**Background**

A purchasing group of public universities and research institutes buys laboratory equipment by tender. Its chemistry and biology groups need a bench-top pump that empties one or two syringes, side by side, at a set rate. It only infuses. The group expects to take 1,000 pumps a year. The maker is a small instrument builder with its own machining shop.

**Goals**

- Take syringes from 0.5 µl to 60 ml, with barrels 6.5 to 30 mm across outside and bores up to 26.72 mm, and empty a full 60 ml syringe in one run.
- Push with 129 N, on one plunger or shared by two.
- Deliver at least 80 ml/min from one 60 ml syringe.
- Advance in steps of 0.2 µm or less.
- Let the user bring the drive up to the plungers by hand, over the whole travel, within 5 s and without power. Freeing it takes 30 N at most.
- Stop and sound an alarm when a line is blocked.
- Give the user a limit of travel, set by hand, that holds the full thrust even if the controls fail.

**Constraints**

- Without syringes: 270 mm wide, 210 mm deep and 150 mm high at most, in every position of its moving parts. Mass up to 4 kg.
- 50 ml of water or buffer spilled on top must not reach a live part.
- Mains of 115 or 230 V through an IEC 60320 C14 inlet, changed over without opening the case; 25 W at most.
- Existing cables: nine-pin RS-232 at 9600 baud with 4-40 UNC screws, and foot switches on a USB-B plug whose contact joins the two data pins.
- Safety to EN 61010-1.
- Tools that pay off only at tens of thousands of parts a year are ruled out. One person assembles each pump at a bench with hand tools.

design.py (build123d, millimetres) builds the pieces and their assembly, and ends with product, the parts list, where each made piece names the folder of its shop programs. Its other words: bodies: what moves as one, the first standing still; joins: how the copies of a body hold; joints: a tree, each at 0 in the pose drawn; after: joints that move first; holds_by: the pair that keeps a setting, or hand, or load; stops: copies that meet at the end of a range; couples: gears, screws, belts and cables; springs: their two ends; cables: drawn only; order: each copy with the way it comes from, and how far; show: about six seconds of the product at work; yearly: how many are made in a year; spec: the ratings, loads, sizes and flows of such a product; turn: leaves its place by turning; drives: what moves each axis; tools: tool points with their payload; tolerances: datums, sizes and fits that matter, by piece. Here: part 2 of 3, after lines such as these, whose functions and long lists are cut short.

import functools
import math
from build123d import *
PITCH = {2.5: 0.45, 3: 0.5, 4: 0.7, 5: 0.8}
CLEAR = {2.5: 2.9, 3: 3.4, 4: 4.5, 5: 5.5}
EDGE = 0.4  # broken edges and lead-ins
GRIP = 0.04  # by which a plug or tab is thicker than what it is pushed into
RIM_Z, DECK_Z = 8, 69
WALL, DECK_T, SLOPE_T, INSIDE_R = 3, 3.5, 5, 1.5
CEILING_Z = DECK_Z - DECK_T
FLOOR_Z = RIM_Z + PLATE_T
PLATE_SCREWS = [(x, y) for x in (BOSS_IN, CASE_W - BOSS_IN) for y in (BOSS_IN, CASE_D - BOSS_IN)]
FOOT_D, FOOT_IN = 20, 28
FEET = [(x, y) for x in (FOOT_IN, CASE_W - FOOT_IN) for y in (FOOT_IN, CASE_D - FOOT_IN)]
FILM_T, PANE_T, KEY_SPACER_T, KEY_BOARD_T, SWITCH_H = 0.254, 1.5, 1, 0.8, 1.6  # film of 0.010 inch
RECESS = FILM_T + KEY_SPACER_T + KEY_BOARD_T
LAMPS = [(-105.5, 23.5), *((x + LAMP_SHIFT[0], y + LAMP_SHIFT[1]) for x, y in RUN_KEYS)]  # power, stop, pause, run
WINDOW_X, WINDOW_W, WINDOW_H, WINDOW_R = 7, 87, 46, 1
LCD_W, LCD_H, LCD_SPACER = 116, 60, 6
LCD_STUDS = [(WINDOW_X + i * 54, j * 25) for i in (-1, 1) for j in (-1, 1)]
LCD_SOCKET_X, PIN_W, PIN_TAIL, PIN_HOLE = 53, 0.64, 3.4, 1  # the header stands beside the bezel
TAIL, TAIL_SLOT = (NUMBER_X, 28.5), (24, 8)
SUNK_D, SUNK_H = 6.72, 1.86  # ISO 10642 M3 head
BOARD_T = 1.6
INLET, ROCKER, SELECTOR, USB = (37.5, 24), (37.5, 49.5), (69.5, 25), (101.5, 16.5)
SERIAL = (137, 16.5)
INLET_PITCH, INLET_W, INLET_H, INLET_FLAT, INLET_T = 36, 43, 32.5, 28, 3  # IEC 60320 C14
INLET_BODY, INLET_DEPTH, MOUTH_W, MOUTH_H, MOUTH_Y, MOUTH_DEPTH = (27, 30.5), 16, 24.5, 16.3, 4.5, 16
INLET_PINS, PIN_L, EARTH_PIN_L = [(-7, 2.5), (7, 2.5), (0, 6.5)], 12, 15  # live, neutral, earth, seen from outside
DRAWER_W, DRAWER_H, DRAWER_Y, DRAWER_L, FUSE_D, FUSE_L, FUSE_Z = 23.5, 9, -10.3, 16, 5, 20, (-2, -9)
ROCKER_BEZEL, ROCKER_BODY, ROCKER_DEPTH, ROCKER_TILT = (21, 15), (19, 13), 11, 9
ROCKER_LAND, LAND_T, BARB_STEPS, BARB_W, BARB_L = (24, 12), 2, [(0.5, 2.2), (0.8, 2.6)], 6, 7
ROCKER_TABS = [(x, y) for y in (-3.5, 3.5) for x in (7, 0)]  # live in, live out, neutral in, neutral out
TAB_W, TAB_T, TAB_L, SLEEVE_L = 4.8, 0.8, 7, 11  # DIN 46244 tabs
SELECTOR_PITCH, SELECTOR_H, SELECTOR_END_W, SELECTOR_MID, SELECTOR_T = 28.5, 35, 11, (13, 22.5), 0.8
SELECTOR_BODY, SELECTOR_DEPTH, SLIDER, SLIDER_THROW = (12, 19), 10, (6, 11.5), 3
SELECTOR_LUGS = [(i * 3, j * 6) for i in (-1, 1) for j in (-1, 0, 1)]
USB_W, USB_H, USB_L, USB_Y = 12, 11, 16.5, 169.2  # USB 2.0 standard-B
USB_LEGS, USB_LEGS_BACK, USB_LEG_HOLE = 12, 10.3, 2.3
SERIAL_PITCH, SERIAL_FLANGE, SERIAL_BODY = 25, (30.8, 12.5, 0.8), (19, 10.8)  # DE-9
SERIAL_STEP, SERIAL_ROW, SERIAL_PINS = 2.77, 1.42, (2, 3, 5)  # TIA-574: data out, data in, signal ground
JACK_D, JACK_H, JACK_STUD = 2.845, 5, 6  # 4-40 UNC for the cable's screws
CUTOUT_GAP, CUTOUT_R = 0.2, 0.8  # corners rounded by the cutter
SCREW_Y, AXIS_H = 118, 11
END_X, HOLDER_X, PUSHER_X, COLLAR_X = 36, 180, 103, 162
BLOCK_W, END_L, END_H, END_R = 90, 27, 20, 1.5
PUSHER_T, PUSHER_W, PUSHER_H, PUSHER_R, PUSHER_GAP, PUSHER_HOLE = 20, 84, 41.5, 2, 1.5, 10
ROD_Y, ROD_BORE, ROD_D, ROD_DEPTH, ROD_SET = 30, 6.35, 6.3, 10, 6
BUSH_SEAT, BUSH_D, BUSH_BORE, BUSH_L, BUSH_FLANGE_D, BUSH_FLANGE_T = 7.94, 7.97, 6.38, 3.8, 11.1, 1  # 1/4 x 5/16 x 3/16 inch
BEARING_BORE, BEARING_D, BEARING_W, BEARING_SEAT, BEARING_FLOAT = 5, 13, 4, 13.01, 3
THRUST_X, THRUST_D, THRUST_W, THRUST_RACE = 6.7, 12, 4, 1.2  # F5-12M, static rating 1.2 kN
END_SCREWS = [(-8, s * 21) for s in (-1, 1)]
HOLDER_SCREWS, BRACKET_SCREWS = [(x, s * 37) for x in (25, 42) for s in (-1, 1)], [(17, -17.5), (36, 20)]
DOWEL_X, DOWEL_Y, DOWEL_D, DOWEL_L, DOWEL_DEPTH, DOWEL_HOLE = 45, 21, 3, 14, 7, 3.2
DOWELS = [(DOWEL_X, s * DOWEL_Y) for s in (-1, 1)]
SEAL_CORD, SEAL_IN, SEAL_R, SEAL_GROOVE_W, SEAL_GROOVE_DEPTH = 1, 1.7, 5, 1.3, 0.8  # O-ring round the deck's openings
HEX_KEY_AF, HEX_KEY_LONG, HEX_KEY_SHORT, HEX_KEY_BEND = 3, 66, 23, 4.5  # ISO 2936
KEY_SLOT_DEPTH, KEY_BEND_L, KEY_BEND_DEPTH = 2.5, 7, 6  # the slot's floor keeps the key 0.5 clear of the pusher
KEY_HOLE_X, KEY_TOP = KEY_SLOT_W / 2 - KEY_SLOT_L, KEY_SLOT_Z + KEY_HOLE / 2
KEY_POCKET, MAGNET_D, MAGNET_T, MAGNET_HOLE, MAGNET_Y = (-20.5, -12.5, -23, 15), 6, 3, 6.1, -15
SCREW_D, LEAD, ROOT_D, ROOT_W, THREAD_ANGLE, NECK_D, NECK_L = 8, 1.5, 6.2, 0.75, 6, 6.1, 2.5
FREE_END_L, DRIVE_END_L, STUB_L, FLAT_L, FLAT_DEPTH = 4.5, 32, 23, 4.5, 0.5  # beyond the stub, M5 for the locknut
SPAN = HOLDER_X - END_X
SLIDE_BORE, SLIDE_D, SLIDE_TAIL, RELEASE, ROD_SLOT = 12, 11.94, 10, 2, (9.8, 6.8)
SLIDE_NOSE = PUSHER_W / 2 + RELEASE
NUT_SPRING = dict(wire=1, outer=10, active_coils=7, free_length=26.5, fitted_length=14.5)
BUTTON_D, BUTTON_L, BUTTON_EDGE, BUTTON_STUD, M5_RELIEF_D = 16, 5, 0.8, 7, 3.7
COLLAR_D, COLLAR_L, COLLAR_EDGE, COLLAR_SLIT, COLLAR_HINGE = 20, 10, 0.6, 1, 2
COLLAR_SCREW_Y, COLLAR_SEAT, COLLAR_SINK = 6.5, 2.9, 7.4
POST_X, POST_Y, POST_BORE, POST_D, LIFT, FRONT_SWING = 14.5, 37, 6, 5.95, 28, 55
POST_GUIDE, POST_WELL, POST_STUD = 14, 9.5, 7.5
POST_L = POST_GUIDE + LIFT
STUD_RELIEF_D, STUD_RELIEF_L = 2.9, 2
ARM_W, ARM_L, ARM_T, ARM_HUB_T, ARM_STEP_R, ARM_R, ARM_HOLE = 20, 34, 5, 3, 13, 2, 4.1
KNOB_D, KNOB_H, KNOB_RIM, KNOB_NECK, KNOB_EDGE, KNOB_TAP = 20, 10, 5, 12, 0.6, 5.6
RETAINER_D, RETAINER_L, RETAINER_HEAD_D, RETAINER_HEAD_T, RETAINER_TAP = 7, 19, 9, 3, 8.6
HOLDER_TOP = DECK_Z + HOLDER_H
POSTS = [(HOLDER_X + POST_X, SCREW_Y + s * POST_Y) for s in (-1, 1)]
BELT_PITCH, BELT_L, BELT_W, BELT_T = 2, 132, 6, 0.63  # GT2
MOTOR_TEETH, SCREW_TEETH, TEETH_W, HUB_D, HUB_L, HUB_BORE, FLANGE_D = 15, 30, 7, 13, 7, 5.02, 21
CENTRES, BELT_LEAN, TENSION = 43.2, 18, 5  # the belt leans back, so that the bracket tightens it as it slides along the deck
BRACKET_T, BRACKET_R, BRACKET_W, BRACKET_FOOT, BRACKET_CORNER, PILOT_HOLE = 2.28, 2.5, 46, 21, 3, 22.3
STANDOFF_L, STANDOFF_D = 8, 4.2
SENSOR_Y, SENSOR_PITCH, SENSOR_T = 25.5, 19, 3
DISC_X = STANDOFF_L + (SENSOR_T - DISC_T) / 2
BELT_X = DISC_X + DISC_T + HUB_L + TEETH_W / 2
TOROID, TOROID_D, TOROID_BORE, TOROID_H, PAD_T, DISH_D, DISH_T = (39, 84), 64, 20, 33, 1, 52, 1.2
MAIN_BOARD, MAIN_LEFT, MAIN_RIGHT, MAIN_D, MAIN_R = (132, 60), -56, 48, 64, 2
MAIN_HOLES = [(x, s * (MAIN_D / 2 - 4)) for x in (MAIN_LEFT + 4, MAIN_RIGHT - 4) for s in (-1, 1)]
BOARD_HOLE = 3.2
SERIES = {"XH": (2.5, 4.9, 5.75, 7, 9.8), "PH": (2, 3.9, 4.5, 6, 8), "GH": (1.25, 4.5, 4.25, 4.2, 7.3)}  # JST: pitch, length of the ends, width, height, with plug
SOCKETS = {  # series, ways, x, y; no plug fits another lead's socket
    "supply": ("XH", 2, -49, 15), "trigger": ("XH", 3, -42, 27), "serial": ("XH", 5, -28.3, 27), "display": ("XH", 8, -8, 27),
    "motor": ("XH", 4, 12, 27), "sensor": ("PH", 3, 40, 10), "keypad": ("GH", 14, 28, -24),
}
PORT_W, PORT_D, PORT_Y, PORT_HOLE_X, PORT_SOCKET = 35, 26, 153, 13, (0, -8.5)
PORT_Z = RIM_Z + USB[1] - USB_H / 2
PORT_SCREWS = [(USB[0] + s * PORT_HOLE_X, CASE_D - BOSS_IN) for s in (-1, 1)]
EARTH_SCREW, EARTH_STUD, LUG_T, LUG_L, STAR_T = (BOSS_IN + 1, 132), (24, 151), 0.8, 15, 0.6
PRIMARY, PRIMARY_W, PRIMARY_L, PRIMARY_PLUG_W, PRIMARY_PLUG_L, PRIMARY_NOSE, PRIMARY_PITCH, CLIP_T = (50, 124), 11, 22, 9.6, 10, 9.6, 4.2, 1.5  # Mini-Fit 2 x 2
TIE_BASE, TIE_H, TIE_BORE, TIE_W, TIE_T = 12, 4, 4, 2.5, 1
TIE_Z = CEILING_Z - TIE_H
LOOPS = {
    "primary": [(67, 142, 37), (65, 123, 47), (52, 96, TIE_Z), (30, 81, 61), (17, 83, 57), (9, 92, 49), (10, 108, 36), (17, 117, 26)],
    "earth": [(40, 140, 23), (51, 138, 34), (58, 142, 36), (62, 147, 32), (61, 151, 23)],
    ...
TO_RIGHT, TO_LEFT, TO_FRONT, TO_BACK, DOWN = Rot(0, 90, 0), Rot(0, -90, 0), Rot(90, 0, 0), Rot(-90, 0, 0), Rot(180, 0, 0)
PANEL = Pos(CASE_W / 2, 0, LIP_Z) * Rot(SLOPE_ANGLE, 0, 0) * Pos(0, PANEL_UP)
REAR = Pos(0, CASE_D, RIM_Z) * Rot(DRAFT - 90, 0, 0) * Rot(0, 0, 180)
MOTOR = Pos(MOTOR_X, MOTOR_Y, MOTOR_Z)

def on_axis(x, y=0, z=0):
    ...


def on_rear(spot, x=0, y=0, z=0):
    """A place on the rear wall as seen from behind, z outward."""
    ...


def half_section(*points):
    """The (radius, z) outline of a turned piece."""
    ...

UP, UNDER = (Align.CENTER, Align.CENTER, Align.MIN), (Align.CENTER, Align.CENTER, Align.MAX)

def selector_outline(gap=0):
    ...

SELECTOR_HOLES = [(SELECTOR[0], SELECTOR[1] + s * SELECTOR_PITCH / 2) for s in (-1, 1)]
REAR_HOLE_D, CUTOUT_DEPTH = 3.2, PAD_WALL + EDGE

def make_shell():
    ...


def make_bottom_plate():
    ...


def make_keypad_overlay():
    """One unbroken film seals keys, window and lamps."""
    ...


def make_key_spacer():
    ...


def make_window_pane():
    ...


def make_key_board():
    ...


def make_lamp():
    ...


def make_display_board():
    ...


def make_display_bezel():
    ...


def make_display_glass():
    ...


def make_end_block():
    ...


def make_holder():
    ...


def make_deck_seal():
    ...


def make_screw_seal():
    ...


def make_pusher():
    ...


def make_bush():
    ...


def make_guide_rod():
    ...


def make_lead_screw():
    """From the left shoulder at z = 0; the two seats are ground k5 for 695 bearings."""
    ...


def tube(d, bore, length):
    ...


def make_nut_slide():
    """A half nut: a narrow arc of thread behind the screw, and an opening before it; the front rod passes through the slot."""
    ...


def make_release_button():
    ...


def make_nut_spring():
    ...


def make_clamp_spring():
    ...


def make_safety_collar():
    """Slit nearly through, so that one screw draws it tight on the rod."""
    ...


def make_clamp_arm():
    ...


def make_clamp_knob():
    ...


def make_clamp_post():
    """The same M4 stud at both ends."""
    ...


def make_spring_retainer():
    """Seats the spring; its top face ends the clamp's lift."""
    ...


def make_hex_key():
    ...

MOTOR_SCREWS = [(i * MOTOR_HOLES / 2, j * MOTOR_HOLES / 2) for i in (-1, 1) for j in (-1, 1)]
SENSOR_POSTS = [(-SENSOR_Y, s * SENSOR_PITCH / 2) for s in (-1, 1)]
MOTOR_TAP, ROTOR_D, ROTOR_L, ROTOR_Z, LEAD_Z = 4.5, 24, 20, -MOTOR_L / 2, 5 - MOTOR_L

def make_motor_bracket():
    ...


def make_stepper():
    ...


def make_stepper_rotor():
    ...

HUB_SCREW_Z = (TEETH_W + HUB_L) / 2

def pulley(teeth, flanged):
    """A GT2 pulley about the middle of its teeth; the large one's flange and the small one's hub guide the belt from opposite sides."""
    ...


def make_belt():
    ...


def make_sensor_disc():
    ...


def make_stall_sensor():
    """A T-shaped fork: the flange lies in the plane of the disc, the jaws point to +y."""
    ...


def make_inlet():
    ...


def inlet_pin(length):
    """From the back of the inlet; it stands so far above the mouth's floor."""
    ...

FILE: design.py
def drawer_outline():
    with BuildSketch() as outline:
        with Locations((0, DRAWER_Y)):
            Rectangle(DRAWER_W, DRAWER_H)
            Rectangle(9, MOUTH_Y - MOUTH_H / 2 - DRAWER_Y, align=(Align.CENTER, Align.MIN))
    return outline.sketch


def make_fuse_drawer():
    with BuildPart() as drawer:
        with Locations((0, 0, INLET_T + 0.5)):
            add(extrude(drawer_outline(), amount=-DRAWER_L, mode=Mode.PRIVATE))
        chamfer(drawer.edges().group_by(Axis.Z)[-1], 0.3)
        with Locations(*[(0, DRAWER_Y - FUSE_D / 2, z) for z in FUSE_Z]):
            Box(FUSE_L, 2 * DRAWER_H, FUSE_D, align=(Align.CENTER, Align.MIN, Align.CENTER), mode=Mode.SUBTRACT)
    return drawer.part


def make_fuse():
    with BuildPart() as fuse:
        Cylinder(FUSE_D / 2 - 0.2, FUSE_L)
        with Locations((0, 0, FUSE_L / 2 - 2.5), (0, 0, 2.5 - FUSE_L / 2)):
            Cylinder(FUSE_D / 2, 5)
    return fuse.part


ROCKER_WELL = (15.5, 10.4, 6)


def make_power_switch():
    with BuildPart() as switch:
        Box(*ROCKER_BEZEL, 2, align=UP)
        chamfer(switch.edges().group_by(Axis.Z)[-1], 1.8, 0.8, reference=switch.faces().sort_by(Axis.Z)[-1])
        with BuildSketch():
            RectangleRounded(*ROCKER_BODY, 1)
        extrude(amount=-ROCKER_DEPTH)
        with Locations((0, 0, 2)):
            Box(*ROCKER_WELL, align=UNDER, mode=Mode.SUBTRACT)
        Cylinder(1.02, ROCKER_WELL[1] + 1.6, rotation=(90, 0, 0), mode=Mode.SUBTRACT)
        with BuildSketch(Plane.XZ):  # stepped barbs that spring out behind the wall
            x, ((first, thin), (second, thick)) = ROCKER_BODY[0] / 2, BARB_STEPS
            Polygon((x, -BARB_L), (x + second, -thick), (x + first, -thick), (x + first, -thin), (x, -thin), align=None)
            mirror(about=Plane.YZ)
        extrude(amount=BARB_W / 2, both=True)
        with Locations((0, 0, -ROCKER_DEPTH)), Locations(*ROCKER_TABS):
            Box(TAB_T, TAB_W, TAB_L, align=UNDER)
    return switch.part


def make_rocker():
    with BuildPart() as rocker:
        with BuildSketch(Plane.XZ):
            Polygon((-6.8, -1.5), (6.8, -1.5), (6.8, 3.8), (-6.8, 3.8), align=None)
            with Locations((0, 32.9)):
                Circle(30, mode=Mode.SUBTRACT)
        extrude(amount=ROCKER_WELL[1] / 2 - 0.2, both=True)
        fillet([e for e in rocker.edges() if e.bounding_box().max.Z > 0], EDGE)
        Cylinder(1, ROCKER_WELL[1] + 1.4, rotation=(90, 0, 0))
    return rocker.part


LUG_PIN = (2.4, 0.5, 4)


def make_selector():
    with BuildPart() as selector:
        extrude(selector_outline(), amount=SELECTOR_T)
        with BuildSketch():
            RectangleRounded(*SELECTOR_BODY, 1)
        extrude(amount=-SELECTOR_DEPTH)
        with GridLocations(0, SELECTOR_PITCH, 1, 2):
            Hole(CLEAR[2.5] / 2)
        with BuildSketch():
            RectangleRounded(*SLIDER, 0.5)
        extrude(amount=SELECTOR_T, mode=Mode.SUBTRACT)
        Box(SLIDER[0] + 2.1, SLIDER[1] + 2 * SLIDER_THROW, 3.1, align=UNDER, mode=Mode.SUBTRACT)
        with Locations((0, 0, -SELECTOR_DEPTH)), Locations(*SELECTOR_LUGS):
            Box(*LUG_PIN, align=UNDER)
    return selector.part


def make_selector_slider():
    with BuildPart() as slider:
        with Locations((0, 0, -0.05)):
            Box(SLIDER[0] + 2, SLIDER[1] + SLIDER_THROW, 3, align=UNDER)
            Box(SLIDER[0] - 0.2, 4.5, SELECTOR_T + 0.8, align=UP)
        with Locations((0, 0, SELECTOR_T + 0.75)):
            Box(SLIDER[0], 2.5, 0.5, align=UNDER, mode=Mode.SUBTRACT)
    return slider.part


def make_usb_socket():
    """Stands on its board at z = 0, with its mouth at y = 0."""
    with BuildPart() as usb:
        Box(USB_W, USB_L, USB_H, align=(Align.CENTER, Align.MAX, Align.MIN))
        fillet(usb.edges().filter_by(Axis.Y).group_by(Axis.Z)[-1], CUTOUT_R)
        with BuildSketch(Plane.XZ) as mouth:
            with Locations((0, USB_H / 2)):
                Rectangle(8.45, 7.78)
            chamfer(mouth.vertices().group_by(Axis.Y)[-1], 1.4)
            with Locations((0, USB_H / 2)):
                Rectangle(5.6, 3.18, mode=Mode.SUBTRACT)
        extrude(amount=8.9, mode=Mode.SUBTRACT)
    return usb.part


SERIAL_DEPTH = 8


def make_serial_socket():
    with BuildPart() as serial:
        with BuildSketch():
            RectangleRounded(*SERIAL_FLANGE[:2], 1)
            with GridLocations(SERIAL_PITCH, 0, 2, 1):
                Circle(REAR_HOLE_D / 2, mode=Mode.SUBTRACT)
        extrude(amount=SERIAL_FLANGE[2])
        with BuildSketch() as shroud:
            Trapezoid(17, 7.9, 80, rotation=180)
            fillet(shroud.vertices(), 2.4)
            for count, y in ((5, SERIAL_ROW), (4, -SERIAL_ROW)):
                with Locations((0, y)), GridLocations(SERIAL_STEP, 0, count, 1):
                    Circle(0.55, mode=Mode.SUBTRACT)
        extrude(amount=6.5)
        with BuildSketch():
            RectangleRounded(*SERIAL_BODY, 2.5)
        extrude(amount=-WALL)
        Box(14, 5, SERIAL_DEPTH, align=UNDER)
    return serial.part


def make_jack_screw():
    with BuildPart() as jack:
        extrude(hexagon(0, 5), amount=JACK_H)
        Cylinder(3 / 2, JACK_STUD, align=UNDER)
        with Locations((0, 0, JACK_H)):
            Cylinder(JACK_D / 2, JACK_H - 1, align=UNDER, mode=Mode.SUBTRACT)
    return jack.part


def make_transformer():
    with BuildPart() as toroid:
        add(tube(TOROID_D, TOROID_BORE, TOROID_H))
        fillet(toroid.edges().filter_by(GeomType.CIRCLE), 6)
    return toroid.part


def tab_plug(tabs):
    """One housing holds all the receptacles of a part, so that no lead can go on a wrong tab."""
    xs, ys = zip(*tabs)
    with BuildPart() as housing:
        with BuildSketch():
            with Locations(((min(xs) + max(xs)) / 2, (min(ys) + max(ys)) / 2)):
                RectangleRounded(max(xs) - min(xs) + TAB_T + 3, max(ys) - min(ys) + TAB_W + 2, 1)
        extrude(amount=-SLEEVE_L)
        with Locations(*tabs):
            Box(TAB_T - GRIP, TAB_W, TAB_L, align=UNDER, mode=Mode.SUBTRACT)
    return housing.part


def primary_nose(grip=0):
    """The plug's section; two cut corners key it."""
    with BuildSketch() as nose:
        Rectangle(2 * PRIMARY_PITCH + grip, 2 * PRIMARY_PITCH)
        chamfer(nose.vertices().group_by(Axis.Y)[0], 1.2)
    return nose.sketch


def make_primary_socket():
    with BuildPart() as housing:
        Box(PRIMARY_W, PRIMARY_W, PRIMARY_L, align=UNDER)
        extrude(primary_nose(), amount=-PRIMARY_NOSE, mode=Mode.SUBTRACT)
    return housing.part


def make_primary_plug():
    with BuildPart() as housing:
        Box(PRIMARY_PLUG_W, PRIMARY_PLUG_W, PRIMARY_PLUG_L, align=UP)
        extrude(primary_nose(GRIP), amount=-PRIMARY_NOSE)
    return housing.part


def make_primary_clip():
    """Stands on the floor, with the socket along x."""
    with BuildPart() as clip:
        Box(TIE_BASE, PRIMARY_W + 2 * CLIP_T, PRIMARY_W + 2 * CLIP_T, align=UP)
        with Locations((0, 0, CLIP_T)):
            Box(TIE_BASE, PRIMARY_W - GRIP, PRIMARY_W, align=UP, mode=Mode.SUBTRACT)
            Box(TIE_BASE, PRIMARY_W - 1, PRIMARY_W + CLIP_T, align=UP, mode=Mode.SUBTRACT)
    return clip.part


def make_earth_lug():
    with BuildPart() as lug:
        with BuildSketch():
            Circle(4)
            Rectangle(LUG_L, 4, align=(Align.MIN, Align.CENTER))
            Circle(4.3 / 2, mode=Mode.SUBTRACT)
        extrude(amount=LUG_T)
        with Locations(Pos(LUG_L, 0, 2.3) * TO_RIGHT):
            Cylinder(2.3, 7, align=UNDER)
    return lug.part


def make_cable_tie():
    """On its adhesive base, round a lead that runs along x."""
    with BuildPart() as tie:
        with BuildSketch():
            RectangleRounded(TIE_BASE, TIE_BASE, 2)
        extrude(amount=CLIP_T)
        with Locations(Pos(0, 0, TIE_H) * TO_LEFT):
            Cylinder(TIE_BORE / 2 + TIE_T, TIE_W)
            with Locations((TIE_BORE / 2 + TIE_T, 0)):
                Box(2 * TIE_T, TIE_BORE, TIE_W + 2 * TIE_T)
            Hole(TIE_BORE / 2)
    return tie.part


# ---------------------------------------------------------------- boards and their plugs


def make_main_board():
    with BuildPart() as board:
        with BuildSketch():
            with Locations(((MAIN_LEFT + MAIN_RIGHT) / 2, 0)):
                RectangleRounded(MAIN_RIGHT - MAIN_LEFT, MAIN_D, MAIN_R)
            with Locations(*MAIN_HOLES):
                Circle(BOARD_HOLE / 2, mode=Mode.SUBTRACT)
        extrude(amount=BOARD_T)
    return board.part


PORT_HOLES = [(x - USB[0], y - PORT_Y) for x, y in PORT_SCREWS]


def make_port_board():
    with BuildPart() as board:
        with BuildSketch():
            RectangleRounded(PORT_W, PORT_D, MAIN_R)
            with Locations(*PORT_HOLES):
                Circle(BOARD_HOLE / 2, mode=Mode.SUBTRACT)
            with Locations((0, USB_Y - PORT_Y - USB_LEGS_BACK)), GridLocations(USB_LEGS, 0, 2, 1):
                Circle(USB_LEG_HOLE / 2, mode=Mode.SUBTRACT)
        extrude(amount=BOARD_T)
    return board.part


def plug_outline(length, width):
    """A plug's section, with the two ribs that key it."""
    with BuildSketch() as outline:
        Rectangle(length - 1.6, width - 1.6)
        with GridLocations(length - 4, 0, 2, 1):
            Rectangle(0.8, width / 2, align=(Align.CENTER, Align.MIN))
    return outline.sketch


def contacts(name):
    """Where the contacts of a lead's connector lie, from pin 1."""
    series, ways, *_ = SOCKETS[name]
    return [(k - (ways - 1) / 2) * SERIES[series][0] for k in range(ways)]


def connector(name):
    """Length, width, height and height with the plug."""
    _, ends, *sizes = SERIES[SOCKETS[name][0]]
    return 2 * contacts(name)[-1] + ends, *sizes


def socket(name, tails=False):
    length, width, height, _ = connector(name)
    with BuildPart() as header:
        Box(length, width, height, align=UP)
        extrude(Pos(0, 0, 1.2) * plug_outline(length, width), amount=height, mode=Mode.SUBTRACT)
        if tails:
            with Locations(*[(x, 0) for x in contacts(name)]):
                Box(PIN_W, PIN_W, PIN_TAIL, align=UNDER)
    return header.part


def plug(name):
    length, width, _, height = connector(name)
    with BuildPart() as housing:
        extrude(Pos(0, 0, 1.2) * plug_outline(length, width + GRIP), amount=height - 1.2)
        with Locations((0, 0, height)):
            Box(length, width + GRIP - 1.6, 0.8, align=UNDER)
    return housing.part


# ---------------------------------------------------------------- standard parts

CAP_HEAD = {3: (5.5, 2.5), 4: (7, 3)}  # ISO 4762: across, key
PAN_HEAD = {2.5: (5, 2.1), 3: (5.6, 2.4), 4: (8, 3.1)}  # ISO 7045: across, high
NUT_SIZE = {3: (5.5, 2.4), 4: (7, 3.2), 5: (8, 4.7)}  # across flats, high


def hexagon(z, across):
    with BuildSketch(Plane.XY.offset(z)) as outline:
        RegularPolygon(across / 2, 6, major_radius=False)
    return outline.sketch


def cap_screw(d, length):
    head, key = CAP_HEAD[d]
    with BuildPart() as screw:
        Cylinder(head / 2, d, align=UP)
        chamfer(screw.edges().sort_by(Axis.Z)[-1], d / 12)
        Cylinder(d / 2, length, align=UNDER)
        extrude(hexagon(d, key), amount=-0.55 * d, mode=Mode.SUBTRACT)
    return screw.part


def pan_screw(d, length):
    head, high = PAN_HEAD[d]
    with BuildPart() as screw:
        Cylinder(head / 2, high, align=UP)
        fillet(screw.edges().sort_by(Axis.Z)[-1], 0.55 * high)
        Cylinder(d / 2, length, align=UNDER)
        with BuildSketch(Plane.XY.offset(high)):
            Rectangle(d + 0.2, d / 4)
            Rectangle(d / 4, d + 0.2)
        extrude(amount=-0.6 * high, mode=Mode.SUBTRACT)
    return screw.part


def sunk_screw(length):
    with BuildPart() as screw:
        revolve(half_section((0, -length), (3 / 2, -length), (3 / 2, -SUNK_H), (SUNK_D / 2, 0), (0, 0)))
        extrude(hexagon(0, 2), amount=-1.3, mode=Mode.SUBTRACT)
    return screw.part


def button_screw(length):
    with BuildPart() as screw:
        revolve(half_section((0, -length), (5 / 2, -length), (5 / 2, 0), (4.75, 0), (4.75, 0.4), (3.8, 1.7), (1.9, 2.75), (0, 2.75)))
        extrude(hexagon(2.75, 3), amount=-1.8, mode=Mode.SUBTRACT)
    return screw.part


def set_screw(d, length):
    with BuildPart() as screw:
        Cylinder(d / 2, length, align=UNDER)
        chamfer(screw.edges().sort_by(Axis.Z)[0], 0.12 * d)
        extrude(hexagon(0, d / 2), amount=-0.39 * length, mode=Mode.SUBTRACT)
    return screw.part


def nut(d, insert=0):
    across, high = NUT_SIZE[d]
    with BuildPart() as body:
        extrude(hexagon(0, across), amount=high)
        if insert:
            Cylinder(across / 2 - 0.3, high + insert, align=UP)
        Hole(d / 2)
    return body.part


def make_display_spacer():
    """Threaded, so that its stud stays fast under the keypad when the display comes off."""
    with BuildPart() as spacer:
        extrude(hexagon(0, NUT_SIZE[3][0]), amount=LCD_SPACER)
        Hole(3 / 2)
    return spacer.part


def make_dowel():
    with BuildPart() as pin:
        Cylinder(DOWEL_D / 2, DOWEL_L, align=UP)
        chamfer(pin.edges().filter_by(GeomType.CIRCLE), 0.3)
    return pin.part


BALL_D, BALL_CIRCLE = 2, (BEARING_D + BEARING_BORE) / 2


def make_outer_ring():
    with BuildPart() as ring:
        add(tube(BEARING_D, 7.7, BEARING_W))
        with Locations((0, 0, 0), (0, 0, BEARING_W)):
            Cylinder(11 / 2, 0.6, mode=Mode.SUBTRACT)
        with Locations((0, 0, BEARING_W / 2)):
            Torus(BALL_CIRCLE / 2, BALL_D / 2)
    return ring.part


def make_inner_ring():
    with BuildPart() as ring:
        add(tube(7.6, BEARING_BORE, BEARING_W))
        with Locations((0, 0, BEARING_W / 2)):
            Torus(BALL_CIRCLE / 2, BALL_D / 2 + 0.03, mode=Mode.SUBTRACT)
    return ring.part


def make_thrust_bearing():
    """The housing washer with the ball cage on it."""
    with BuildPart() as bearing:
        Cylinder(THRUST_D / 2, THRUST_RACE, align=UP)
        Cylinder(THRUST_D / 2 - 0.5, THRUST_W - THRUST_RACE, align=UP)
        Hole(BEARING_BORE / 2 + 0.1)
    return bearing.part


def make_magnet():
    with BuildPart() as magnet:
        Cylinder(MAGNET_D / 2, MAGNET_T, align=UP)
        chamfer(magnet.edges().filter_by(GeomType.CIRCLE), 0.2)
    return magnet.part


def make_foot():
    with BuildPart() as foot:
        Cone(0.42 * FOOT_D, FOOT_D / 2, RIM_Z, align=UNDER)
    return foot.part


def make_earth_stud():
    with BuildPart() as stud:
        Cylinder(4 / 2, 8, align=UP)
    return stud.part


# ---------------------------------------------------------------- places

SIDES = (-1, 1)
SCREW_AT = on_axis(END_X) * TO_RIGHT
PUSHER_AT = on_axis(PUSHER_X)
SLIDE_AT = PUSHER_AT * TO_BACK
COLLAR_AT = on_axis(COLLAR_X, -ROD_Y) * TO_LEFT
CLAMPS_AT = [Pos(x, y, HOLDER_TOP) * Rot(0, 0, swing) for (x, y), swing in zip(POSTS, (-FRONT_SWING, 180))]
BEARINGS_AT = [SCREW_AT * Pos(0, 0, z) for z in (-BEARING_W, SPAN)]
SHAFT_AT = MOTOR * TO_RIGHT
THRUST_AT = on_axis(HOLDER_X + THRUST_X) * TO_RIGHT
PULLEYS_AT = [THRUST_AT * Pos(0, 0, THRUST_W + TEETH_W / 2), SHAFT_AT * Pos(0, 0, BELT_X) * DOWN]
ON_FLAT = Pos(BEARING_BORE / 2 - FLAT_DEPTH + 4) * TO_RIGHT
SENSOR_AT = SHAFT_AT * Pos(0, -SENSOR_Y, STANDOFF_L)
KEY_BOARD_AT = PANEL * Pos(0, 0, -RECESS)
LAMPS_AT = [KEY_BOARD_AT * Pos(x, y, KEY_BOARD_T) for x, y in LAMPS]
LCD_AT = PANEL * Pos(WINDOW_X, 0, -SLOPE_T - LCD_SPACER)
MAIN_AT = Pos(*MAIN_BOARD, RIM_Z + STANDOFF_L)
PORT_AT = Pos(USB[0], PORT_Y, PORT_Z - BOARD_T)
TOROID_AT = Pos(*TOROID, FLOOR_Z + PAD_T)
LUGS_AT = [Pos(*EARTH_SCREW, PORT_Z - STAR_T) * DOWN, Pos(*EARTH_STUD, FLOOR_Z + STAR_T)]
INLET_BACK, ROCKER_BACK = on_rear(INLET, z=-INLET_DEPTH), on_rear(ROCKER, z=-ROCKER_DEPTH)
PRIMARY_AT = Pos(*PRIMARY, FLOOR_Z + CLIP_T + PRIMARY_W / 2) * TO_LEFT
PLUGS_AT = {name: [MAIN_AT * Pos(x, y, BOARD_T)] for name, (_, _, x, y) in SOCKETS.items()}  # on the main board, then at the lead's far end
PLUGS_AT["trigger"].append(PORT_AT * Pos(*PORT_SOCKET, BOARD_T))
PLUGS_AT["display"].append(LCD_AT * Pos(LCD_SOCKET_X, 0, -BOARD_T) * Rot(0, 0, 90) * DOWN)
PLUGS_AT["keypad"].append(KEY_BOARD_AT * Pos(*TAIL) * DOWN)


def loop_places(name):
    """The points of a service loop, each with its z along the lead; it runs level through its tie."""
    points = [Vector(p) for p in LOOPS[name]]
    legs = [(b - a).normalized() for a, b in zip(points, points[1:])]
    headings = [a + b for a, b in zip([legs[0], *legs], [*legs, legs[-1]])]
    headings = [Vector(h.X, h.Y, h.Z * (p.Z != TIE_Z)) for p, h in zip(points, headings)]
    return [Plane(p, x_dir=h.cross(Vector(0, 0, 1)), z_dir=h).location for p, h in zip(points, headings)]


TIES_AT = [Plane(place.position + (0, 0, TIE_H), x_dir=Plane(place).z_dir, z_dir=(0, 0, -1)).location
           for name in LOOPS for place, (_, _, z) in zip(loop_places(name), LOOPS[name]) if z == TIE_Z]


if __name__ == "__main__":
    rod, bush, arm, knob = make_guide_rod(), make_bush(), make_clamp_arm(), make_clamp_knob()
    post, retainer, clamp_spring = make_clamp_post(), make_spring_retainer(), make_clamp_spring()
    outer_ring, inner_ring, lamp = make_outer_ring(), make_inner_ring(), make_lamp()
    deck_screw, motor_screw, case_screw = cap_screw(4, 12), cap_screw(3, 6), pan_screw(3, 8)
    nut_m3, rod_screw, hub_screw = nut(3), set_screw(4, 6), set_screw(3, 4)
    sockets, plugs = {name: socket(name) for name in SOCKETS}, {name: plug(name) for name in SOCKETS}
    standoff, tie, locknut = tube(STANDOFF_D, 3, STANDOFF_L), make_cable_tie(), nut(5, 1.5)
    assembly = Compound(children=[
        Pos() * make_shell(),  # Shell-1
        Pos(0, 0, RIM_Z) * make_bottom_plate(),  # Bottom plate-1
        *[Pos(x, y, RIM_Z) * DOWN * case_screw for x, y in PLATE_SCREWS],  # Plate screw
        *[Pos(x, y, RIM_Z) * make_foot() for x, y in FEET],  # Foot
        PANEL * Pos(0, 0, -FILM_T) * make_keypad_overlay(),  # Keypad overlay-1
        KEY_BOARD_AT * Pos(WINDOW_X, 0, KEY_BOARD_T) * make_window_pane(),  # Window pane-1
        KEY_BOARD_AT * Pos(0, 0, KEY_BOARD_T) * make_key_spacer(),  # Key spacer-1
        KEY_BOARD_AT * make_key_board(),  # Key board-1
        LAMPS_AT[0] * lamp,  # Power lamp-1
        LAMPS_AT[1] * lamp,  # Stop lamp-1
        *[place * lamp for place in LAMPS_AT[2:]],  # Run lamp
        LCD_AT * make_display_board(),  # Display board-1
        LCD_AT * make_display_bezel(),  # Display bezel-1
        LCD_AT * make_display_glass(),  # Display glass-1
        *[PANEL * Pos(x, y, -RECESS) * sunk_screw(14) for x, y in LCD_STUDS],  # Display stud
        *[LCD_AT * Pos(x - WINDOW_X, y) * make_display_spacer() for x, y in LCD_STUDS],  # Display spacer
        *[LCD_AT * Pos(x - WINDOW_X, y, -BOARD_T) * DOWN * nut_m3 for x, y in LCD_STUDS],  # Display nut
        on_axis(END_X) * make_end_block(),  # End block-1
        on_axis(HOLDER_X) * make_holder(),  # Holder-1
        Pos(HOLDER_X, SCREW_Y, DECK_Z + SEAL_GROOVE_DEPTH / 2) * make_deck_seal(),  # Deck seal-1
        *[Pos(END_X + x, SCREW_Y + y, DECK_Z + SEAL_GROOVE_DEPTH / 2) * make_screw_seal() for x, y in END_SCREWS],  # Screw seal
        *[on_axis(END_X - ROD_DEPTH, s * ROD_Y) * TO_RIGHT * rod for s in SIDES],  # Guide rod
        *[on_axis(x, s * ROD_Y, -ROD_D / 2 - 6) * DOWN * rod_screw for x in (END_X - ROD_SET, HOLDER_X + ROD_SET) for s in SIDES],  # Rod set screw
        *[Pos(HOLDER_X + x, SCREW_Y + y, DECK_Z + DOWEL_DEPTH - DOWEL_L) * make_dowel() for x, y in DOWELS],  # Dowel
        *[Pos(END_X + x, SCREW_Y + y, CEILING_Z) * DOWN * deck_screw for x, y in END_SCREWS],  # End block screw
        *[Pos(HOLDER_X + x, SCREW_Y + y, CEILING_Z) * DOWN * deck_screw for x, y in HOLDER_SCREWS],  # Holder screw
        *[Pos(HOLDER_X + x, SCREW_Y + y, CEILING_Z - BRACKET_T) * DOWN * deck_screw for x, y in BRACKET_SCREWS],  # Bracket screw
        on_axis(END_X + KEY_HOLE_X, BLOCK_W / 2 - KEY_SLOT_DEPTH + HEX_KEY_AF / 2, KEY_TOP - HEX_KEY_AF / math.sqrt(3)) * make_hex_key(),  # Hex key-1
        on_axis(END_X + KEY_HOLE_X, MAGNET_Y, KEY_TOP) * make_magnet(),  # Key magnet-1
        *[place * outer_ring for place in BEARINGS_AT],  # Bearing outer ring
        *[place * inner_ring for place in BEARINGS_AT],  # Bearing inner ring
        SCREW_AT * make_lead_screw(),  # Lead screw-1
        THRUST_AT * make_thrust_bearing(),  # Thrust bearing-1
        THRUST_AT * Pos(0, 0, THRUST_W - THRUST_RACE) * tube(THRUST_D - 0.2, BEARING_BORE, THRUST_RACE),  # Thrust race-1
        PULLEYS_AT[0] * Pos(0, 0, TEETH_W / 2 + HUB_L) * locknut,  # Thrust nut-1

        PUSHER_AT * make_pusher(),  # Pusher-1
        *[PUSHER_AT * Pos(0, s * ROD_Y) * side * Pos(0, 0, -PUSHER_T / 2) * bush for s in SIDES for side in (TO_RIGHT, TO_LEFT)],  # Bush
        SLIDE_AT * make_nut_slide(),  # Nut slide-1
        SLIDE_AT * Pos(0, 0, -SLIDE_NOSE) * make_release_button(),  # Release button-1
        SLIDE_AT * Pos(0, 0, SLIDE_TAIL) * make_nut_spring(),  # Nut spring-1
        COLLAR_AT * make_safety_collar(),  # Safety collar-1
        COLLAR_AT * Pos(COLLAR_SEAT, -COLLAR_SCREW_Y) * TO_RIGHT * cap_screw(4, 8),  # Collar screw-1
        *[place * arm for place in CLAMPS_AT],  # Clamp arm
        *[place * Pos(0, 0, ARM_HUB_T) * knob for place in CLAMPS_AT],  # Clamp knob
        *[place * Pos(0, 0, -POST_L / 2) * post for place in CLAMPS_AT],  # Clamp post
        *[place * Pos(0, 0, -POST_L) * retainer for place in CLAMPS_AT],  # Spring retainer
        *[place * Pos(0, 0, -POST_L - RETAINER_L) * clamp_spring for place in CLAMPS_AT],  # Clamp spring
        MOTOR * make_motor_bracket(),  # Motor bracket-1
        SHAFT_AT * make_stepper(),  # Stepper-1
        SHAFT_AT * make_stepper_rotor(),  # Stepper rotor-1
        *[SHAFT_AT * Pos(x, y, BRACKET_T) * motor_screw for x, y in MOTOR_SCREWS],  # Motor screw
        PULLEYS_AT[0] * pulley(SCREW_TEETH, True),  # Screw pulley-1
        PULLEYS_AT[1] * pulley(MOTOR_TEETH, False),  # Motor pulley-1
        MOTOR * Pos(BELT_X) * Rot(BELT_LEAN, 0, 0) * make_belt(),  # Belt-1
        SHAFT_AT * Pos(0, 0, DISC_X) * make_sensor_disc(),  # Sensor disc-1
        *[place * Pos(0, 0, HUB_SCREW_Z) * ON_FLAT * hub_screw for place in PULLEYS_AT],  # Hub set screw
        *[MOTOR * Pos(0, y, z) * TO_RIGHT * standoff for y, z in SENSOR_POSTS],  # Sensor pillar
        SENSOR_AT * make_stall_sensor(),  # Stall sensor-1
        *[SENSOR_AT * Pos(s * SENSOR_PITCH / 2, 0, SENSOR_T) * motor_screw for s in SIDES],  # Sensor screw
        on_rear(INLET) * make_inlet(),  # Inlet-1
        *[INLET_BACK * Pos(x, y) * inlet_pin(PIN_L) for x, y in INLET_PINS[:2]],  # Inlet pin
        INLET_BACK * Pos(*INLET_PINS[2]) * inlet_pin(EARTH_PIN_L),  # Earth pin-1
        on_rear(INLET) * make_fuse_drawer(),  # Fuse drawer-1
        *[on_rear(INLET, 0, DRAWER_Y, z) * TO_RIGHT * make_fuse() for z in FUSE_Z],  # Fuse
        *[on_rear(INLET, s * INLET_PITCH / 2, 0, INLET_T - 1.5) * case_screw for s in SIDES],  # Inlet screw
        on_rear(ROCKER) * make_power_switch(),  # Power switch-1
        on_rear(ROCKER) * Rot(0, -ROCKER_TILT, 0) * make_rocker(),  # Rocker-1
        on_rear(SELECTOR, z=-SELECTOR_T) * make_selector(),  # Selector-1
        on_rear(SELECTOR, 0, -SLIDER_THROW / 2, -SELECTOR_T) * make_selector_slider(),  # Selector slider-1
        *[on_rear(spot) * pan_screw(2.5, 6) for spot in SELECTOR_HOLES],  # Selector screw
        on_rear(SERIAL) * make_serial_socket(),  # Serial socket-1
        *[on_rear(SERIAL, s * SERIAL_PITCH / 2, 0, SERIAL_FLANGE[2]) * make_jack_screw() for s in SIDES],  # Jack screw
        INLET_BACK * tab_plug(INLET_PINS),  # Inlet plug-1
        ROCKER_BACK * tab_plug(ROCKER_TABS),  # Switch plug-1
        PRIMARY_AT * make_primary_socket(),  # Primary socket-1
        PRIMARY_AT * make_primary_plug(),  # Primary plug-1
        Pos(PRIMARY[0] + PRIMARY_L / 2, PRIMARY[1], FLOOR_Z) * make_primary_clip(),  # Primary clip-1
        *[place * Pos(0, 0, -STAR_T) * tube(8, 4.3, STAR_T) for place in LUGS_AT],  # Star washer
        *[place * make_earth_lug() for place in LUGS_AT],  # Earth lug
        LUGS_AT[0] * Pos(0, 0, LUG_T) * pan_screw(4, 8),  # Earth screw-1
        Pos(*EARTH_STUD, RIM_Z) * make_earth_stud(),  # Earth stud-1
        LUGS_AT[1] * Pos(0, 0, LUG_T) * nut(4),  # Earth nut-1
        TOROID_AT * make_transformer(),  # Transformer-1
        *[TOROID_AT * Pos(0, 0, z) * tube(DISH_D + 2, 6, PAD_T) for z in (-PAD_T, TOROID_H)],  # Transformer pad
        TOROID_AT * Pos(0, 0, TOROID_H + PAD_T) * tube(DISH_D, CLEAR[5], DISH_T),  # Transformer dish-1
        Pos(*TOROID, RIM_Z) * DOWN * button_screw(45),  # Transformer bolt-1
        TOROID_AT * Pos(0, 0, TOROID_H + PAD_T + DISH_T) * locknut,  # Locknut-1
        MAIN_AT * make_main_board(),  # Main board-1
        *[MAIN_AT * Pos(x, y, -STANDOFF_L) * standoff for x, y in MAIN_HOLES],  # Standoff
        *[MAIN_AT * Pos(x, y, BOARD_T) * case_screw for x, y in MAIN_HOLES],  # Board screw
        PORT_AT * make_port_board(),  # Port board-1
        Pos(USB[0], USB_Y, PORT_Z) * make_usb_socket(),  # USB socket-1
        *[PORT_AT * Pos(x, y) * DOWN * case_screw for x, y in PORT_HOLES],  # Port screw
        PLUGS_AT["supply"][0] * sockets["supply"],  # Supply socket-1
        PLUGS_AT["supply"][0] * plugs["supply"],  # Supply plug-1
        *[place * sockets["trigger"] for place in PLUGS_AT["trigger"]],  # Signal socket
        *[place * plugs["trigger"] for place in PLUGS_AT["trigger"]],  # Signal plug
        PLUGS_AT["serial"][0] * sockets["serial"],  # Data socket-1
        PLUGS_AT["serial"][0] * plugs["serial"],  # Data plug-1
        PLUGS_AT["sensor"][0] * sockets["sensor"],  # Sensor socket-1
        PLUGS_AT["sensor"][0] * plugs["sensor"],  # Sensor plug-1
        PLUGS_AT["motor"][0] * sockets["motor"],  # Motor socket-1
        PLUGS_AT["motor"][0] * plugs["motor"],  # Motor plug-1
        PLUGS_AT["display"][0] * sockets["display"],  # Display socket-1
        PLUGS_AT["display"][1] * socket("display", tails=True),  # Display header-1
        *[place * plugs["display"] for place in PLUGS_AT["display"]],  # Display plug
        *[place * sockets["keypad"] for place in PLUGS_AT["keypad"]],  # Keypad socket
        *[place * plugs["keypad"] for place in PLUGS_AT["keypad"]],  # Keypad plug
        *[place * tie for place in TIES_AT],  # Cable tie
    ])


# ---------------------------------------------------------------- product


def named(piece, *numbers):
    return [f"{piece}-{n}" for n in numbers]


def every(piece, count):
    return named(piece, *range(1, count + 1))


def point(place, x=0, y=0, z=0):
    return [round(v, 2) for v in (place * Pos(x, y, z)).position]


def way(place, x=0, y=0, z=1):
    return [round(v, 4) for v in (place * Pos(x, y, z)).position - place.position]


def thread(male, d, start, end):
    return {"male": male, "d": d, "pitch": PITCH[d], "from": list(start), "to": list(end)}


def along_z(male, d, z0, z1, x=0, y=0):
    return thread(male, d, (x, y, z0), (x, y, z1))


def made(name, material, finish, **more):
    return {name: {"folder": name.lower().replace(" ", "_"), "material": material, "finish": finish, **more}}


def bought(name, what, finish=None, **more):
    return {name: {"bought": what, **({"finish": finish} if finish else {}), **more}}


def lead(d, colour, *stations):
    """A wire through its stations, each a point and a heading."""
    return {"d": d, "finish": f"{colour} plastic", "through": [["frame", *s] for s in stations]}


def leaving(place, x=0, y=0, z=0, sense=1):
    return point(place, x, y, z), way(place, z=sense)


def passing(x, y, z, heading):
    return [x, y, z], list(heading)


def loop(name, wire=0, wires=1):
    """The stations of one wire of a bundle."""
    spread = Rot(0, 0, 360 * wire / wires) * Pos((wires > 1) * TIE_BORE / 4, 0)
    return [leaving(place * spread) for place in loop_places(name)]


def on_plug(name, pin, sense, end=0):
    return leaving(PLUGS_AT[name][end], contacts(name)[pin - 1] if pin else 0, 0, connector(name)[3], sense)


def on_inlet(k, sense):
    return leaving(INLET_BACK, *INLET_PINS[k], -SLEEVE_L, -sense)


def on_rocker(k, sense):
    return leaving(ROCKER_BACK, *ROCKER_TABS[k], -SLEEVE_L, -sense)


def on_primary(k, z):
    return leaving(PRIMARY_AT, (k % 2 - 0.5) * PRIMARY_PITCH, (k // 2 - 0.5) * PRIMARY_PITCH, z, -1)


def on_serial(pin):
    """Pin 1 is at the right of the long row, seen from outside."""
    return leaving(on_rear(SERIAL), (3 - pin) * SERIAL_STEP, SERIAL_ROW, -SERIAL_DEPTH, -1)


def on_lug(k, sense):
    return leaving(on_rear(SELECTOR, *SELECTOR_LUGS[k], -SELECTOR_T - SELECTOR_DEPTH - LUG_PIN[2]), sense=-sense)


def on_earth(k, sense):
    return leaving(LUGS_AT[k] * Pos(LUG_L, 0, 2.3) * TO_RIGHT, sense=sense)


def on_toroid(angle, z, sense=1):
    return leaving(TOROID_AT * Rot(0, 0, angle) * Pos(TOROID_D / 2, 0, z) * TO_RIGHT, sense=sense)


def put(copies, side=None, travel=30, **more):
    return {"put": copies if isinstance(copies, list) else [copies], **({"from": list(side), "travel": travel} if side else {}), **more}


LEFT, RIGHT, FRONT, BACK, BELOW, ABOVE = (-1, 0, 0), (1, 0, 0), (0, -1, 0), (0, 1, 0), (0, 0, -1), (0, 0, 1)
OVER_PANEL, UNDER_PANEL, BEHIND = way(PANEL), way(PANEL, z=-1), way(REAR)
PUSHER_HALF = PUSHER_T / 2 + BUSH_FLANGE_T
BACK_STROKE = END_X + PUSHER_HALF - PUSHER_X
COLLAR_ON = HOLDER_X - COLLAR_L / 2 - COLLAR_X
TO_COLLAR = COLLAR_X - COLLAR_L / 2 - PUSHER_HALF - PUSHER_X
THRUST, PLUNGER_Z = 129, 26  # newtons, on the axis of a 60 ml syringe
ANODISED, ALLOY, STAINLESS, SPRING_WIRE = "#d4d5d2 aluminium", "aluminium 6061-T6", "stainless steel 303", "stainless steel 304"
STEPPER = "stepper motor NEMA 17, 1.8 degrees, 1 A, 5.4 ohm, 10 mH, 0.4 N m"
THRUST_BEARING = "thrust ball bearing F5-12M, 5 x 12 x 4"
SCREW_BEARING = "ball bearing 695-2RS, 5 x 13 x 4, with rubber seals"
DISPLAY = "graphic LCD module 240 x 128, blue backlight, 5 V 0.5 W"
MAINS_INLET = "IEC 60320 C14 mains inlet with fuse drawer, 250 V 10 A"
SWITCH = "rocker switch, double pole, 250 V 6 A"
VOLTAGE_SELECTOR = "voltage selector slide switch DPDT 115/230 V 2 A"
CLAMP_NAMES = ("front clamp", "rear clamp")
PLUGS = {"Supply": "supply", "Signal": "trigger", "Data": "serial", "Sensor": "sensor", "Motor": "motor", "Display": "display", "Keypad": "keypad"}
MAIN_SOCKETS, MAIN_PLUGS = ([f"{use} {part}-1" for use in PLUGS] for part in ("socket", "plug"))
PRIMARIES = (("brown", 3), ("blue", 0), ("violet", 1), ("grey", 4))  # each wire's lug on the selector

product = {
    "name": "Dual syringe pump",
    "yearly": 1000,
    "pieces": {
        **made("Shell", "aluminium A356", "#d3cfb2 paint"),
        **made("Bottom plate", "steel DC01", "zinc steel"),
        **made("Keypad overlay", "PC", "clear"),
        **made("Key spacer", "PET", "#b7bbb8 plastic"),
        **made("Window pane", "PET", "clear"),
        **made("Key board", "FR4", "#1b4f60 plastic"),
        **made("Main board", "FR4", "green plastic"),
        **made("Port board", "FR4", "green plastic"),
        **made("End block", ALLOY, ANODISED),
        **made("Holder", ALLOY, ANODISED),
        **made("Pusher", ALLOY, ANODISED),
        **made("Guide rod", "hardened shaft steel", "chrome"),
        **made("Lead screw", "steel C45", "blackened steel", threads=[along_z(True, 5, SPAN + STUB_L + STUD_RELIEF_L, SPAN + DRIVE_END_L)]),
        **made("Nut slide", "brass C360", "brass", threads=[along_z(False, 5, -SLIDE_NOSE, 1 + BUTTON_STUD - SLIDE_NOSE)]),
        **made("Release button", STAINLESS, "stainless steel", threads=[along_z(True, 5, STUD_RELIEF_L, BUTTON_STUD)]),
        **made("Nut spring", SPRING_WIRE, "stainless steel"),
        **made("Safety collar", STAINLESS, "stainless steel"),
        **made("Clamp arm", ALLOY, ANODISED),
        **made("Clamp knob", ALLOY, ANODISED, threads=[along_z(False, 4, 0, KNOB_TAP)]),
        **made("Clamp post", STAINLESS, "stainless steel", threads=[along_z(True, 4, s * (POST_L / 2 + STUD_RELIEF_L), s * (POST_L / 2 + POST_STUD)) for s in SIDES]),
        **made("Spring retainer", "brass C360", "brass", threads=[along_z(False, 4, 0, -RETAINER_TAP)]),
        **made("Clamp spring", SPRING_WIRE, "stainless steel"),
        **made("Motor bracket", "mild steel S235", "zinc steel"),
        **made("Sensor disc", "stainless steel 304", "stainless steel"),
        **bought("Stepper", STEPPER, "#2a2a2c paint", material="steel", grams=225, threads=[along_z(False, 3, 0, -MOTOR_TAP, x, y) for x, y in MOTOR_SCREWS]),
        **bought("Stepper rotor", STEPPER, "steel", material="steel", grams=55),
        **bought("Screw pulley", "timing pulley GT2, 30 teeth, one flange, bore 5", "aluminium", material="aluminium", threads=[thread(False, 3, (BEARING_BORE / 2, 0, HUB_SCREW_Z), (HUB_D / 2, 0, HUB_SCREW_Z))]),
        **bought("Motor pulley", "timing pulley GT2, 15 teeth, bore 5", "aluminium", material="aluminium", threads=[thread(False, 3, (BEARING_BORE / 2, 0, HUB_SCREW_Z), (HUB_D / 2, 0, HUB_SCREW_Z))]),
        **bought("Belt", f"timing belt GT2 {BELT_L} x {BELT_W}", "black rubber", material="rubber"),
        **bought("Bearing outer ring", SCREW_BEARING, "steel", material="steel"),
        **bought("Bearing inner ring", SCREW_BEARING, "steel", material="steel"),
        **bought("Thrust bearing", THRUST_BEARING, "steel", material="steel"),
        **bought("Thrust race", THRUST_BEARING, "steel", material="steel"),
        **bought("Thrust nut", "ISO7040 M5"),
        **bought("Bush", "flanged bush 1/4 x 5/16 x 3/16 inch, sintered bronze filled with oil and PTFE", "bronze", material="sintered bronze"),
        **bought("Deck seal", "O-ring 81 x 1, FKM", "black rubber", material="rubber FKM"),
        **bought("Screw seal", "O-ring 5 x 1, FKM", "black rubber", material="rubber FKM"),
        **bought("Key magnet", f"MAGNET {MAGNET_D}x{MAGNET_T}"),
        **bought("Stall sensor", "slotted optical sensor, T-shaped, 5 mm gap, 5 V 20 mA, with leads", "black plastic", material="PC", grams=4),
        **bought("Sensor pillar", f"STANDOFF M3x{STANDOFF_L}"),
        **bought("Hex key", "hex key ISO 2936, 3 mm", "blackened steel", material="steel"),
        **bought("Display board", DISPLAY, "green plastic", material="FR4", grams=24),
        **bought("Display bezel", DISPLAY, "black paint", material="steel", grams=12),
        **bought("Display glass", DISPLAY, "#5fa8f0 plastic", material="glass", grams=38),
        **bought("Display header", "JST XH 8-way header connector", "white plastic", material="PA6 V0"),
        **bought("Display spacer", "hexagon spacer M3 x 6, tapped through", "brass", material="brass", threads=[along_z(False, 3, 0, LCD_SPACER)]),
        **bought("Power lamp", "surface-mount LED, blue, round lens 2.8", "#2060ff plastic", material="PC"),
        **bought("Stop lamp", "surface-mount LED, red, round lens 2.8", "#f03020 plastic", material="PC"),
        **bought("Run lamp", "surface-mount LED, green, round lens 2.8", "#27402c plastic", material="PC"),
        **bought("Inlet", MAINS_INLET, "black plastic", material="PA6-GF30 V0", grams=12),
        **bought("Inlet pin", MAINS_INLET, "nickel", material="brass"),
        **bought("Earth pin", MAINS_INLET, "nickel", material="brass"),
        **bought("Fuse drawer", MAINS_INLET, "black plastic", material="PA6-GF30 V0", grams=2),
        **bought("Fuse", "glass fuse 5 x 20, T 2 A 250 V", "nickel", material="glass", grams=1),
        **bought("Power switch", SWITCH, "black plastic", material="PA6 V0", grams=4),
        **bought("Rocker", SWITCH, "black plastic", material="PA6 V0", grams=1),
        **bought("Selector", VOLTAGE_SELECTOR, "nickel", material="steel", grams=7),
        **bought("Selector slider", VOLTAGE_SELECTOR, "black plastic", material="PA6 V0", grams=1),
        **bought("Serial socket", "D-sub socket DE-9, panel mount, solder cups", "nickel", material="steel", grams=7),
        **bought("Jack screw", "D-sub jack screw, 4-40 UNC on an M3 stud", "nickel", material="brass", threads=[along_z(True, 3, 0, -JACK_STUD)]),
        **bought("USB socket", "USB-B socket, right-angle, through-hole", "nickel", material="brass", grams=4),
        **bought("Inlet plug", "3-way plug connector for an inlet's tabs, with crimp receptacles 4.8 x 0.8", "white plastic", material="PA6 V0"),
        **bought("Switch plug", "4-way plug connector for a rocker's tabs, with crimp receptacles 4.8 x 0.8", "white plastic", material="PA6 V0"),
        **bought("Primary socket", "Mini-Fit 4-way free socket connector, 600 V 9 A", "white plastic", material="PA6 V0"),
        **bought("Primary plug", "Mini-Fit 4-way plug connector, 600 V 9 A", "white plastic", material="PA6 V0"),
        **bought("Primary clip", "self-adhesive connector clip, 11 mm", "black plastic", material="PA6"),
        **bought("Earth lug", "crimp ring terminal M4", "tin", material="copper"),
        **bought("Star washer", "serrated lock washer DIN 6798 M4", "zinc steel", material="steel"),
        **bought("Transformer", "toroidal transformer 25 VA, 2 x 115 V to 15 V, with self-resetting thermal cut-out and thermal fuse", "#c9a24a plastic", material="steel", grams=420),
        **bought("Transformer pad", "neoprene mounting pad 54 x 1", "black rubber", material="rubber"),
        **bought("Transformer dish", "toroid mounting disc 52", "zinc steel", material="steel"),
        **{f"{use} {part}": {"bought": f"JST {SOCKETS[name][0]} {SOCKETS[name][1]}-way {kind}", "finish": "white plastic", "material": "PA6 V0"}
           for use, name in PLUGS.items() for part, kind in (("socket", "header connector"), ("plug", "plug connector"))},
        **bought("Foot", f"FOOT {FOOT_D}x{RIM_Z}"),
        **bought("Dowel", f"ISO2338 {DOWEL_D}x{DOWEL_L}"),
        **bought("Standoff", f"STANDOFF M3x{STANDOFF_L}"),
        **bought("Earth stud", "STUD M4x8"),
        **bought("Earth nut", "ISO4032 M4"),
        **bought("Earth screw", "ISO7045 M4x8"),
        **bought("Locknut", "ISO7040 M5"),
        **bought("Transformer bolt", "ISO7380 M5x45"),
        **bought("End block screw", "ISO4762 M4x12"),
        **bought("Holder screw", "ISO4762 M4x12"),
        **bought("Bracket screw", "ISO4762 M4x12"),
        **bought("Collar screw", "ISO4762 M4x8"),
        **bought("Motor screw", "ISO4762 M3x6"),
        **bought("Rod set screw", "ISO4026 M4x6"),
        **bought("Hub set screw", "ISO4026 M3x4"),
        **bought("Display stud", "ISO10642 M3x14"),
        **bought("Display nut", "ISO4032 M3"),
        **bought("Board screw", "ISO7045 M3x8"),
        **bought("Inlet screw", "ISO7045 M3x8", "blackened steel"),
        **bought("Plate screw", "ISO7045 M3x8"),
        **bought("Port screw", "ISO7045 M3x8"),
        **bought("Sensor screw", "ISO4762 M3x6"),
        **bought("Selector screw", "ISO7045 M2.5x6"),
        **bought("Cable tie", "cable tie 2.5 x 100 on a self-adhesive base, cut flush", "white plastic", material="PA6"),
    },
    "bodies": {
        "frame": ["Shell-1"],
        "pusher": ["Pusher-1", *every("Bush", 4), "Nut spring-1"],
        "nut": ["Nut slide-1", "Release button-1"],
        "screw": ["Lead screw-1", *every("Bearing inner ring", 2), "Thrust race-1", "Screw pulley-1", "Hub set screw-1", "Thrust nut-1"],
        "rotor": ["Stepper rotor-1", "Motor pulley-1", "Sensor disc-1", "Hub set screw-2"],
        "collar": ["Safety collar-1", "Collar screw-1"],
        **{name: [f"{piece}-{k}" for piece in ("Clamp arm", "Clamp knob", "Clamp post", "Spring retainer")] for k, name in enumerate(CLAMP_NAMES, 1)},
        "rocker": ["Rocker-1"],
        "slider": ["Selector slider-1"],
    },
    # Threadlocker is put on the set screws, the screws of deck, motor and rear wall, the release button and both ends of the clamp posts
    # Lead screw, nut slide, clamp posts and O-rings are greased with PTFE grease, and the rods are oiled
    "joins": [
        *[[c, "Pusher-1", "press"] for c in every("Bush", 4)],
        *[[c, "Holder-1", "press"] for c in every("Dowel", 2)],
        *[[c, "Lead screw-1", "press"] for c in every("Bearing inner ring", 2)],
        ["Sensor disc-1", "Motor pulley-1", "glue"],
        *[[c, "Motor bracket-1", "press"] for c in every("Sensor pillar", 2)],
        *[[c, "Bottom plate-1", "press"] for c in (*every("Standoff", 4), "Earth stud-1")],
        *[[c, "Bottom plate-1", "glue"] for c in (*every("Foot", 4), "Primary clip-1")],
        *[[c, "Shell-1", "glue"] for c in ("Key board-1", *every("Cable tie", len(TIES_AT)))],
        ["Key spacer-1", "Key board-1", "glue"],
        ["Keypad overlay-1", "Key spacer-1", "glue"],
        ["Window pane-1", "Key board-1", "glue"],
        ["Keypad overlay-1", "Window pane-1", "glue"],
        ["Power switch-1", "Shell-1", "snap"],
        ["Key magnet-1", "End block-1", "glue"],
        ["Hex key-1", "Key magnet-1", "magnet"],
        ["Primary socket-1", "Primary clip-1", "clamp"],
        *[[c, "Key board-1", "solder"] for c in ("Power lamp-1", "Stop lamp-1", *every("Run lamp", 2), "Keypad socket-2")],
        *[[c, "Main board-1", "solder"] for c in MAIN_SOCKETS],
        *[[c, "Port board-1", "solder"] for c in ("USB socket-1", "Signal socket-2")],
        ["Display header-1", "Display board-1", "solder"],
        # The plugs also catch on a ramp or latch
        *[[*pair, "press"] for pair in zip(MAIN_PLUGS, MAIN_SOCKETS)],
        *[[*pair, "press"] for pair in (("Signal plug-2", "Signal socket-2"), ("Keypad plug-2", "Keypad socket-2"), ("Display plug-2", "Display header-1"),
                                        ("Primary plug-1", "Primary socket-1"), ("Switch plug-1", "Power switch-1"))],
        *[["Inlet plug-1", pin, "press"] for pin in (*every("Inlet pin", 2), "Earth pin-1")],
    ],
    "joints": [
        {"name": "pusher", "type": "slide", "on": "frame", "moves": "pusher", "at": point(PUSHER_AT), "axis": RIGHT, "range": [BACK_STROKE, TO_COLLAR + COLLAR_ON], "after": {"collar": COLLAR_ON}},
        {"name": "screw", "type": "hinge", "on": "frame", "moves": "screw", "at": point(SCREW_AT), "axis": RIGHT},
        {"name": "motor", "type": "hinge", "on": "frame", "moves": "rotor", "at": point(MOTOR), "axis": RIGHT},
        {"name": "release", "type": "slide", "on": "pusher", "moves": "nut", "at": point(PUSHER_AT), "axis": BACK, "range": [0, RELEASE]},
        # Slackened, the collar can also turn on its rod
        {"name": "collar", "type": "slide", "on": "frame", "moves": "collar", "at": point(COLLAR_AT), "axis": RIGHT, "range": [BACK_STROKE - TO_COLLAR, COLLAR_ON], "after": {"pusher": BACK_STROKE}, "holds_by": ["Safety collar-1", "Guide rod-1"]},
        *[{"name": name, "type": "turn-slide", "on": "frame", "moves": name, "at": point(place), "axis": ABOVE, "range": {"slide": [0, LIFT], "turn": [-180, 180]}} for name, place in zip(CLAMP_NAMES, CLAMPS_AT)],
        {"name": "power", "type": "hinge", "on": "frame", "moves": "rocker", "at": point(on_rear(ROCKER)), "axis": way(REAR, 0, 1, 0), "range": [0, 2 * ROCKER_TILT], "holds_by": ["Rocker-1", "Power switch-1"]},
        {"name": "voltage", "type": "slide", "on": "frame", "moves": "slider", "at": point(on_rear(SELECTOR)), "axis": way(REAR, 0, 1, 0), "range": [0, SLIDER_THROW], "holds_by": ["Selector slider-1", "Selector-1"]},
    ],
    "stops": [
        {"joint": "pusher", "at": BACK_STROKE, "between": ["Bush-1", "End block-1"]},
        {"joint": "pusher", "at": TO_COLLAR + COLLAR_ON, "between": ["Bush-2", "Safety collar-1"]},
        {"joint": "release", "at": 0, "between": ["Nut slide-1", "Lead screw-1"]},
        {"joint": "release", "at": RELEASE, "between": ["Release button-1", "Pusher-1"]},
        {"joint": "collar", "at": BACK_STROKE - TO_COLLAR, "between": ["Safety collar-1", "Bush-2"]},
        {"joint": "collar", "at": COLLAR_ON, "between": ["Safety collar-1", "Holder-1"]},
        *[{"joint": f"{name}.slide", "at": at, "between": [f"{piece}-{k}", "Holder-1"]} for k, name in enumerate(CLAMP_NAMES, 1) for at, piece in ((0, "Clamp arm"), (LIFT, "Spring retainer"))],
    ],
    "couples": [
        # With the button pressed the nut is clear, and the screw stands still while the pusher is slid by hand
        {"follows": "screw", "drive": "pusher", "ratio": -360 / LEAD, "between": ["Lead screw-1", "Nut slide-1"]},
        {"follows": "motor", "drive": "screw", "between": ["Motor pulley-1", "Screw pulley-1"], "belt": "Belt-1"},
    ],
    "springs": [
        {"copy": "Nut spring-1", "from": ["nut", point(SLIDE_AT, z=SLIDE_TAIL)], "to": ["pusher", point(SLIDE_AT, z=SLIDE_TAIL + NUT_SPRING["fitted_length"])]},
        *[{"copy": f"Clamp spring-{k}", "from": [name, point(place, z=-POST_L - RETAINER_L)], "to": ["frame", point(place, z=-POST_GUIDE)]} for k, (name, place) in enumerate(zip(CLAMP_NAMES, CLAMPS_AT), 1)],
    ],
